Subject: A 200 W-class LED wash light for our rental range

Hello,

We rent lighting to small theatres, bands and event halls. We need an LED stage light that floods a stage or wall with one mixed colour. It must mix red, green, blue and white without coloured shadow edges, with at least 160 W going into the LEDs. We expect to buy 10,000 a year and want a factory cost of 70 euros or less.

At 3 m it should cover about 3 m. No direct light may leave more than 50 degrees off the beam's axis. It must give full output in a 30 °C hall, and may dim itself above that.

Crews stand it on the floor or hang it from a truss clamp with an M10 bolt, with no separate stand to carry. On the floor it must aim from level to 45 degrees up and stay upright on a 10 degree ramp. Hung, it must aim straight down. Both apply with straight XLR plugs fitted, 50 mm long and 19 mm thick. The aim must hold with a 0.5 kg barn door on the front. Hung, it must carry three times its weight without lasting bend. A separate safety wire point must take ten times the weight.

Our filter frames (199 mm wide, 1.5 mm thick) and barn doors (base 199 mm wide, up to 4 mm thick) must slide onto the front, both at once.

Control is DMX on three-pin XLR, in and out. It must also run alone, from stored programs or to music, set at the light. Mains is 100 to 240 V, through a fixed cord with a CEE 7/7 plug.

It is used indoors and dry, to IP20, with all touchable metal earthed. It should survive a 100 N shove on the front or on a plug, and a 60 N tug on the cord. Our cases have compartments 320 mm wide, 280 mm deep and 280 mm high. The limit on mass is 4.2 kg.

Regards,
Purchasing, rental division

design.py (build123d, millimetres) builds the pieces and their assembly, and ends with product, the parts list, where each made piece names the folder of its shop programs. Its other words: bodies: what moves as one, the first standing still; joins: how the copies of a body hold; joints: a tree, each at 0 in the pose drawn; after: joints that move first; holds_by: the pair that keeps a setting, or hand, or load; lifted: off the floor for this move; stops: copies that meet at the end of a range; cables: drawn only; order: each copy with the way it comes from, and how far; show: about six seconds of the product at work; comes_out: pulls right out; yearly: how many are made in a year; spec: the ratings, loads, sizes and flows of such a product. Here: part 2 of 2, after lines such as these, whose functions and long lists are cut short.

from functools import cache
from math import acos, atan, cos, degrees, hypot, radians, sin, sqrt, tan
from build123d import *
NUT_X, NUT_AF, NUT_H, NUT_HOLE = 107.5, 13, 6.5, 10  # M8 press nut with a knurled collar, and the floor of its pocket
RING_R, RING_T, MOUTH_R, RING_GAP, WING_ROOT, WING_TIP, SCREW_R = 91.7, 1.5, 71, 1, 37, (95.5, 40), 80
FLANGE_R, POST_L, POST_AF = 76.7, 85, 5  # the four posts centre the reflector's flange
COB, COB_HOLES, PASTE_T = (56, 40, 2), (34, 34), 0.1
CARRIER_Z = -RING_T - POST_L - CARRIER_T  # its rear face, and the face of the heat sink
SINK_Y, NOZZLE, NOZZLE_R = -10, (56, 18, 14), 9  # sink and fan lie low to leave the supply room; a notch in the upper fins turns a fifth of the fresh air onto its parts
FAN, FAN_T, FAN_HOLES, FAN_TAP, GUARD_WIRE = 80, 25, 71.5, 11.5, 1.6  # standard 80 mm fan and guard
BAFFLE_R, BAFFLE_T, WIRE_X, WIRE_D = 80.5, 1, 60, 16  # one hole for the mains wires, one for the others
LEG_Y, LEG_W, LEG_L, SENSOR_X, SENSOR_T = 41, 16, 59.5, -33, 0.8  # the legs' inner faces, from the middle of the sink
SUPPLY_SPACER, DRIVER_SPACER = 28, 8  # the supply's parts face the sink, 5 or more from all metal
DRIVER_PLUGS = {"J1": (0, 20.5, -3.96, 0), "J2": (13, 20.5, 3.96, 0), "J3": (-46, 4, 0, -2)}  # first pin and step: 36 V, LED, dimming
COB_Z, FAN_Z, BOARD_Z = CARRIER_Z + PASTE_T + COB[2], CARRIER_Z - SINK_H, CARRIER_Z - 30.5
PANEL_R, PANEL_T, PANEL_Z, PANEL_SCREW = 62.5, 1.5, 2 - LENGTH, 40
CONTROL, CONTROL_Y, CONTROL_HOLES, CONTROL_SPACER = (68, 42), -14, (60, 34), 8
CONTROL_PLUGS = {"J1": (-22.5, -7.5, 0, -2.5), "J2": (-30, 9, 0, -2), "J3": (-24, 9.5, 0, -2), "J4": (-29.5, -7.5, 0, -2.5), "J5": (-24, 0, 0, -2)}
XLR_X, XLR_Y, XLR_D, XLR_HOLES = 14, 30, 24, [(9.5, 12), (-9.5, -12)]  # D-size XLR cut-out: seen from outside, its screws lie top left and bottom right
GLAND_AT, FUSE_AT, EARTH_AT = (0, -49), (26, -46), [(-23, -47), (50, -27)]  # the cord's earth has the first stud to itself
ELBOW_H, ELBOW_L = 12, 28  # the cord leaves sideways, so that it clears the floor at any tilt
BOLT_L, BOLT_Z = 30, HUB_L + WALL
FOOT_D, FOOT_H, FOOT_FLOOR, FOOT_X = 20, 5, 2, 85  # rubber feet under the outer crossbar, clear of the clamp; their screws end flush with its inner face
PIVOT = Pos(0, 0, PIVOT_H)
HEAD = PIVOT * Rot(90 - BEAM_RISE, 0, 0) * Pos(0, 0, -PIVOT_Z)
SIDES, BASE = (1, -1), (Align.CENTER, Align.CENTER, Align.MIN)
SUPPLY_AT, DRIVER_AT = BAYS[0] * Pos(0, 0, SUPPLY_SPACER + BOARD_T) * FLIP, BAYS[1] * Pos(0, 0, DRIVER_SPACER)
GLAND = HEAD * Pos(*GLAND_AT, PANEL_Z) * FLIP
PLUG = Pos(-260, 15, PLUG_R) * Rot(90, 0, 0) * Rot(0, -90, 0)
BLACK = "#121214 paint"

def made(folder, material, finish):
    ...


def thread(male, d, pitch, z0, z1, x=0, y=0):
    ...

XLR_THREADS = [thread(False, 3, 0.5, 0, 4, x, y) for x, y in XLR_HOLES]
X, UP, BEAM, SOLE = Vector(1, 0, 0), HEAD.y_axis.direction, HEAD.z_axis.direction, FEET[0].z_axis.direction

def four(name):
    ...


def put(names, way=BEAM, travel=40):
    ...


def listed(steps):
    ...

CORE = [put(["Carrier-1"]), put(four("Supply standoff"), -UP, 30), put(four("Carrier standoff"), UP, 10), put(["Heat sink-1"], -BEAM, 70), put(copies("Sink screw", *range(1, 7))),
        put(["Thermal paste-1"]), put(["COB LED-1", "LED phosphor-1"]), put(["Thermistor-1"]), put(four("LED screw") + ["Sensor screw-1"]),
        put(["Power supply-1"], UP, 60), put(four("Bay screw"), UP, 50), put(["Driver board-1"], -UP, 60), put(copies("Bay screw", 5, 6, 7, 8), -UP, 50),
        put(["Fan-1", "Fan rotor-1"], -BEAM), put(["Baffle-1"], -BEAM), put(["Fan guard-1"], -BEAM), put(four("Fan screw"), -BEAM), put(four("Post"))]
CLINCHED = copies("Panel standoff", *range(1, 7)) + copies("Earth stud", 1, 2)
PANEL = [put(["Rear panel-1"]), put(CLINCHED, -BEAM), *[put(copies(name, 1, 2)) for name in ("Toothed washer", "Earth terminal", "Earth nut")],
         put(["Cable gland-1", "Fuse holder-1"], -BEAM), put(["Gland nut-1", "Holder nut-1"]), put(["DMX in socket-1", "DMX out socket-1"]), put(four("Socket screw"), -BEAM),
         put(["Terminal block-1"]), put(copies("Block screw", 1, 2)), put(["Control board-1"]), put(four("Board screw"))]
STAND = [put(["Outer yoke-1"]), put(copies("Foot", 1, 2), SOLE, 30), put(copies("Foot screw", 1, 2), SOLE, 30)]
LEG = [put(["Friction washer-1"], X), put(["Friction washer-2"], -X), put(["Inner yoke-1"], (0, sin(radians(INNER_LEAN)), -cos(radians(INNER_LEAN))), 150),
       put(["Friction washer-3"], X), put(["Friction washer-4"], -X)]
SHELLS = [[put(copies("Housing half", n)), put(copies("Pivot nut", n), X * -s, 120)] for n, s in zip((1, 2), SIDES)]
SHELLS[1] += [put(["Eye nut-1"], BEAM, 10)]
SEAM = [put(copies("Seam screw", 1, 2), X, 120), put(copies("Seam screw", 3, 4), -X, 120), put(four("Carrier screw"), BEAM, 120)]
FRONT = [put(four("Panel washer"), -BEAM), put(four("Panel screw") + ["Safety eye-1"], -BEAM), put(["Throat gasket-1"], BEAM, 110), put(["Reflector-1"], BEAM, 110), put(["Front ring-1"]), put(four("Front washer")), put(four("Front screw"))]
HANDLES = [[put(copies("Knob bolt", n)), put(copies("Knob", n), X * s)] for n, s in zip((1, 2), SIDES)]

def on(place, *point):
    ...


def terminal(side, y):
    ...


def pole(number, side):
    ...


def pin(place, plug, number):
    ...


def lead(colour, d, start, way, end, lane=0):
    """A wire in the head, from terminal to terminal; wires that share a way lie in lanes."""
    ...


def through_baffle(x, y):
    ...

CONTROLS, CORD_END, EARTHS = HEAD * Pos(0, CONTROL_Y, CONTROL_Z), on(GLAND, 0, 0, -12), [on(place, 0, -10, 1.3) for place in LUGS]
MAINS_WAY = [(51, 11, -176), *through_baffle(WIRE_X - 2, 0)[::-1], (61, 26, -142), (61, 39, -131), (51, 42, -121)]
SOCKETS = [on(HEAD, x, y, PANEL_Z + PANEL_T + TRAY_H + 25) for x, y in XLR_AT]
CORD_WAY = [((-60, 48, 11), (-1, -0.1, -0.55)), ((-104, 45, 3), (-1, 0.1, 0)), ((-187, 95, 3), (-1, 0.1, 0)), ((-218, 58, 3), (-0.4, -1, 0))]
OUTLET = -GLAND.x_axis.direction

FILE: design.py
CABLES = [  # the cord is 1.5 m long, and the wires end in crimped plugs at the boards; both are drawn short
    {"d": 6, "finish": "black rubber", "through": [["head", CORD_END, -BEAM], ["head", on(GLAND, 0, 0, ELBOW_H - 4), -BEAM], *[["head", on(GLAND, -x, 0, ELBOW_H), OUTLET] for x in (4, ELBOW_L)],
                                                   *[["stand", at, way] for at, way in CORD_WAY], ["stand", PLUG.position, -X]]},
    lead("brown", 2.2, CORD_END, [(6, -48, -172), (18, -47, -166)], on(HEAD, *FUSE_AT, PANEL_Z + 28)),
    lead("brown", 2.2, on(HEAD, FUSE_AT[0] + 4.7, FUSE_AT[1], PANEL_Z + 26.5), [(44, -38, -173), (55, -21, -182)], pole(2, -1)),
    lead("blue", 2.2, CORD_END, [(14, -57, -179), (36, -53, -179), (46, -36, -180), (48, -19, -184)], pole(1, -1)),
    lead("green", 2.2, CORD_END, [(-8, -51, -176), (-28, -52, -181)], EARTHS[0]),
    lead("green", 2.2, EARTHS[1], [(39, -21, -189)], pole(0, -1)),
    *[lead(colour, 2.2, pole(k, 1), MAINS_WAY, terminal(1, 5 - 5 * k), k) for k, colour in enumerate(("green", "blue", "brown"))],  # the supply's tails, screwed in as the panel goes on
    *[lead(colour, 2.2, terminal(-1, -6 - 4 * k), [(-51, 42, -128), (-60, 37, -136), (-60, 10, -139), (-60, -46, -139), (-58, -58, -130), (-40, -74, -113), (-5, -76, -100)], pin(DRIVER_AT, DRIVER_PLUGS["J1"], k), -k) for k, colour in enumerate(("red", "black"))],
    *[lead(colour, 1.4, terminal(-1, 10 - 4 * k), [(-53, 43, -113), (-66, 39, -130), (-67, 22, -143), *through_baffle(-WIRE_X, 4.5), (-44, -14, -170), (-25, -22, -175)], pin(CONTROLS, CONTROL_PLUGS["J1"], k), k) for k, colour in enumerate(("red", "black"))],
    *[lead(colour, 1.8, on(HEAD, COB[0] / 2 - 2, 4 * k - 8, COB_Z), [(32, -16, -81), (32, -44, -80), (29, -69, -82), (20, -77, -94)], pin(DRIVER_AT, DRIVER_PLUGS["J2"], k), k) for k, colour in enumerate(("yellow", "red", "green", "blue", "white"))],
    *[lead("grey", 1, pin(DRIVER_AT, DRIVER_PLUGS["J3"], k), [(-50, -69, -122), (-63, -55, -134), (-67, -24, -146), *through_baffle(-WIRE_X - 2, -1.5), (-48, -5, -168), (-33, -9, -175)], pin(CONTROLS, CONTROL_PLUGS["J2"], k), k) for k in range(5)],
    *[lead(colour, 1.4, on(HEAD, -FAN / 2, SINK_Y + 2 * k, FAN_Z - 3), [(-50, -4, -140), *through_baffle(-WIRE_X, 1.5), (-46, -14, -173), (-31, -21, -177)], pin(CONTROLS, CONTROL_PLUGS["J4"], k), k) for k, colour in enumerate(("red", "black"))],
    *[lead("black", 1, on(HEAD, SENSOR_X + k - 0.5, -15, CARRIER_Z + 2), [(-44, -28, -81), (-63, -50, -82), (-66, -54, -104), (-66, -50, -134), (-65, -20, -143), *through_baffle(-WIRE_X, -4.5), (-48, -11, -172), (-25, -15, -177)], pin(CONTROLS, CONTROL_PLUGS["J5"], k), k) for k in range(2)],
    lead("grey", 3, SOCKETS[1], [(0, XLR_Y + 5, -163)], SOCKETS[0]),  # each of the two DMX cables is a screened pair, drawn as one strand
    lead("grey", 3, SOCKETS[0], [(-25, 20, -165), (-25, 0, -174)], pin(CONTROLS, CONTROL_PLUGS["J3"], 1)),
]
LOOSE, TILT, SPREAD = {"right knob": 180, "left knob": 180}, (-155, 60), (-129, 153)  # tilt on the stand, down to the floor; hung with folded yokes the head turns as far as the spread
LED_NAME, FAN_NAME = "COB LED RGBW 200 W, 4 x 33 V 1.4 A", "axial fan 80 x 80 x 25, 12 V 4.8 W"
product = {
    "name": "200 W RGBW COB PAR stage light",
    "yearly": 10000,
    "pieces": {
        "Housing half": made("housing_half", "aluminium A380", BLACK),
        "Front ring": made("front_ring", "galvanised steel DX51D", "zinc steel"),  # bare, to earth itself and the reflector
        "Reflector": made("reflector", "aluminium 1050-H14", "aluminium"),
        "Throat gasket": made("throat_gasket", "silicone", "white silicone"),
        "Heat sink": made("heat_sink", "aluminium 6063-T6", "aluminium"),
        "Carrier": made("carrier", "galvanised steel DX51D", "zinc steel"),
        "Baffle": made("baffle", "PC V0", "black plastic"),
        "Rear panel": made("rear_panel", "steel DC01", BLACK),
        "Driver board": made("driver_board", "FR4", "green"),
        "Control board": made("control_board", "FR4", "green"),
        "Outer yoke": made("outer_yoke", "mild steel S235", BLACK),
        "Inner yoke": made("inner_yoke", "mild steel S235", BLACK),
        "Friction washer": made("friction_washer", "rubber NBR", "black rubber"),
        "Knob": made("knob", "PA6-GF30", "black plastic"),
        "Knob bolt": {"bought": f"ISO4017 M8x{BOLT_L}"},
        "Knob washer": {"bought": "ISO7089 M8", "finish": "blackened steel"},
        "Safety eye": {"bought": "eye bolt M6 x 13, eye 16 inside, rated 90 kg", "material": "steel C45", "finish": "zinc steel", "threads": [thread(True, 6, 1, 0, -13)]},
        "Eye nut": {"bought": "hexagon press nut M6 with knurled collar, for a hole of 8", "material": "steel C45", "finish": "zinc steel", "threads": [thread(False, 6, 1, -5, 1.8)]},
        "Pivot nut": {"bought": "hexagon press nut M8 with knurled collar, for a hole of 10", "material": "steel C45", "finish": "zinc steel", "threads": [thread(False, 8, 1.25, -NUT_H, 1.8)]},
        "Seam screw": {"bought": "ISO7045 M4x12 with locking patch", "finish": "blackened steel"},
        "Carrier screw": {"bought": "ISO7045 M4x8 with locking patch"},
        "Front washer": {"bought": "ISO7089 M3", "finish": "nickel"},
        "Panel washer": {"bought": "toothed lock washer DIN 6798 M3", "material": "spring steel", "finish": "zinc steel"},
        "Foot": {"bought": f"rubber foot {FOOT_D} x {FOOT_H} with a steel washer moulded in, for an M3 screw", "material": "rubber NBR", "finish": "black rubber"},
        "Foot screw": {"bought": "ISO7045 M3x5 with locking patch"},
        "Sensor screw": {"bought": "ISO7045 M3x5 with locking patch"},
        "Thermal paste": {"bought": f"thermal paste 5 W/mK, film of {PASTE_T}", "material": "silicone", "finish": "grey silicone"},
        "Fan screw": {"bought": "ISO7045 M3x35 with locking patch"},
        "Front screw": {"bought": "ISO7045 M3x8 with locking patch"},
        **{name: {"bought": "ISO7045 M3x6 with locking patch"} for name in ("Sink screw", "LED screw", "Bay screw", "Panel screw", "Board screw", "Socket screw")},
        "Block screw": {"bought": "ISO7045 M3x12 with locking patch"},
        "Supply standoff": {"bought": f"STANDOFF M3x{SUPPLY_SPACER}"},
        "Carrier standoff": {"bought": f"STANDOFF M3x{DRIVER_SPACER}"},
        "Panel standoff": {"bought": f"STANDOFF M3x{CONTROL_SPACER}"},
        "Post": {"bought": f"hexagon standoff M3 x {POST_L}, male-female", "material": "brass", "finish": "brass", "threads": [thread(True, 3, 0.5, 0, -6), thread(False, 3, 0.5, POST_L, POST_L - 9)]},
        "COB LED": {"bought": LED_NAME, "material": "copper", "finish": "#d8dad2 plastic", "grams": 45},
        "LED phosphor": {"bought": LED_NAME, "material": "silicone", "finish": "#c8cc10 plastic", "grams": 0.1},
        "Thermistor": {"bought": "NTC thermistor 10 k on an M3 ring lug", "material": "copper", "finish": "tin", "grams": 1},
        "Fan": {"bought": FAN_NAME, "material": "PBT-GF30 V0", "finish": "black plastic", "grams": 55},
        "Fan rotor": {"bought": FAN_NAME, "material": "PBT-GF30 V0", "finish": "black plastic", "grams": 25},
        "Fan guard": {"bought": "wire guard for an 80 mm fan", "material": "mild steel S235", "finish": "chrome"},
        "Power supply": {"bought": "switch-mode power supply 2 x 4 x 1 inch, 100-240 V AC to 36 V 300 W in moving air and 12 V 0.5 A, with overload and thermal cut-out", "finish": "aluminium", "grams": 200},  # it carries 195 W and loses about 14, in 2.5 l/s of fresh air at 5 m/s
        "Terminal block": {"bought": "screw terminal block, 3 poles, 2.5 mm2, 400 V", "material": "PA6 V0", "finish": "white plastic", "grams": 8},
        "DMX in socket": {"bought": "XLR 3-pin male panel socket, D size, M3 flange", "material": "zinc", "finish": BLACK, "grams": 18, "threads": XLR_THREADS},
        "DMX out socket": {"bought": "XLR 3-pin female panel socket, D size, M3 flange", "material": "zinc", "finish": BLACK, "grams": 20, "threads": XLR_THREADS},
        "Cable gland": {"bought": "elbow cable gland M12 x 1.5, 90 degrees, for cords of 3.5 to 7", "material": "PA6", "finish": "black plastic", "threads": [thread(True, 12, 1.5, 0, -8)]},
        "Gland nut": {"bought": "gland lock nut M12 x 1.5", "material": "PA6", "finish": "black plastic", "threads": [thread(False, 12, 1.5, 0, 3)]},
        "Fuse holder": {"bought": "panel fuse holder 5 x 20, 250 V, thread with two flats, with fuse T4 A", "material": "bakelite", "finish": "black plastic", "grams": 6, "threads": [thread(True, 12, 1, 0, -10)]},
        "Holder nut": {"bought": "panel nut M12 x 1", "material": "PA6", "finish": "black plastic", "threads": [thread(False, 12, 1, 0, 3)]},
        "Earth stud": {"bought": "STUD M4x12"},
        "Toothed washer": {"bought": "toothed lock washer DIN 6798 M4", "material": "spring steel", "finish": "zinc steel"},
        "Earth terminal": {"bought": "crimp ring terminal M4", "material": "copper", "finish": "tin"},
        "Earth nut": {"bought": "ISO4032 M4"},
        "Mains plug": {"bought": "earthed mains plug CEE 7/7, moulded on its cord", "material": "PVC", "finish": "black plastic", "grams": 45},
    },
    "bodies": {"stand": listed(STAND), "leg": listed(LEG), "rotor": ["Fan rotor-1"], "right knob": listed(HANDLES[0]), "left knob": listed(HANDLES[1]),
               "head": [name for name in listed(CORE + PANEL + SHELLS[0] + SHELLS[1] + SEAM + FRONT) if name != "Fan rotor-1"]},
    "joins": [*[[f"Knob-{n}", f"Knob bolt-{n}", "overmould"] for n in (1, 2)], *[[f"Pivot nut-{n}", f"Housing half-{n}", "press"] for n in (1, 2)], ["Eye nut-1", "Housing half-2", "press"],
              *[[name, "Carrier-1", "press"] for name in four("Supply standoff") + four("Carrier standoff")],  # standoffs and studs are self-clinching, with ribbed heads that aren't drawn
              *[[name, "Rear panel-1", "press"] for name in CLINCHED]],
    "joints": [
        {"name": "tilt", "type": "hinge", "on": "stand", "moves": "head", "at": PIVOT.position, "axis": X, "range": TILT, "after": LOOSE, "holds_by": ["Friction washer-1", "Housing half-1"]},
        {"name": "spread", "type": "hinge", "on": "stand", "moves": "leg", "at": PIVOT.position, "axis": X, "range": SPREAD, "after": LOOSE, "lifted": True, "holds_by": ["Friction washer-3", "Outer yoke-1"]},
        *[{"name": name, "type": "screw", "on": "head", "moves": name, "at": PIVOT.position, "axis": X * s, "pitch": 1.25, "range": [0, 3000], "comes_out": True} for name, s in zip(LOOSE, SIDES)],
        {"name": "fan", "type": "hinge", "on": "head", "moves": "rotor", "at": on(HEAD, 0, SINK_Y, FAN_Z), "axis": BEAM}],
    "stops": [{"joint": name, "at": at, "between": ["Inner yoke-1", "Housing half-1"]} for name, at in (("tilt", TILT[0]), ("spread", SPREAD[0]), ("spread", SPREAD[1]))],

    "cables": CABLES,
    "order": [{"group": "right shell", "steps": SHELLS[0]}, {"group": "left shell", "steps": SHELLS[1]}, {"group": "core", "steps": CORE}, {"group": "panel", "steps": PANEL},
              {"group": "right handle", "steps": HANDLES[0]}, {"group": "left handle", "steps": HANDLES[1]}, {"group": "outer leg", "steps": STAND},
              put(["@right shell"]), put(["@core"], -X, 130), put(["@left shell"], -X, 130), *SEAM, put(["@panel"], -BEAM), *FRONT,
              *LEG, put(["@outer leg"], SOLE, 150),
              put(["Knob washer-1"], X), put(["Knob washer-2"], -X), put(["@right handle"], X), put(["@left handle"], -X), put(["Mains plug-1"], -X)],
    "show": [{"move": LOOSE, "seconds": 0.6}, {"move": {"tilt": -70}, "seconds": 1.1}, {"move": {"tilt": 40}, "seconds": 1.4}, {"move": {"tilt": 15}, "seconds": 0.6},
             {"move": dict.fromkeys(LOOSE, 0), "seconds": 0.6}, {"light": True, "move": {"fan": 2160}, "seconds": 2, "steady": True}],
    "spec": {"volts": 230, "watts": 220, "ip": 20, "grams": 3700,
             "loads": [{"joint": "right knob", "newton_metres": 3}, {"on": "Cable gland-1", "newtons": 60, "way": OUTLET}, {"on": "Cable gland-1", "newtons": 60, "way": -UP, "at": on(GLAND, -ELBOW_L, 0, ELBOW_H)},
                       {"on": "Safety eye-1", "newtons": 360, "way": -BEAM}, {"on": "DMX in socket-1", "newtons": 100, "way": BEAM},
                       {"on": "Front ring-1", "newtons": 100, "way": -BEAM, "at": on(HEAD, 0, SCREW_R + 6, 0)}]},
}
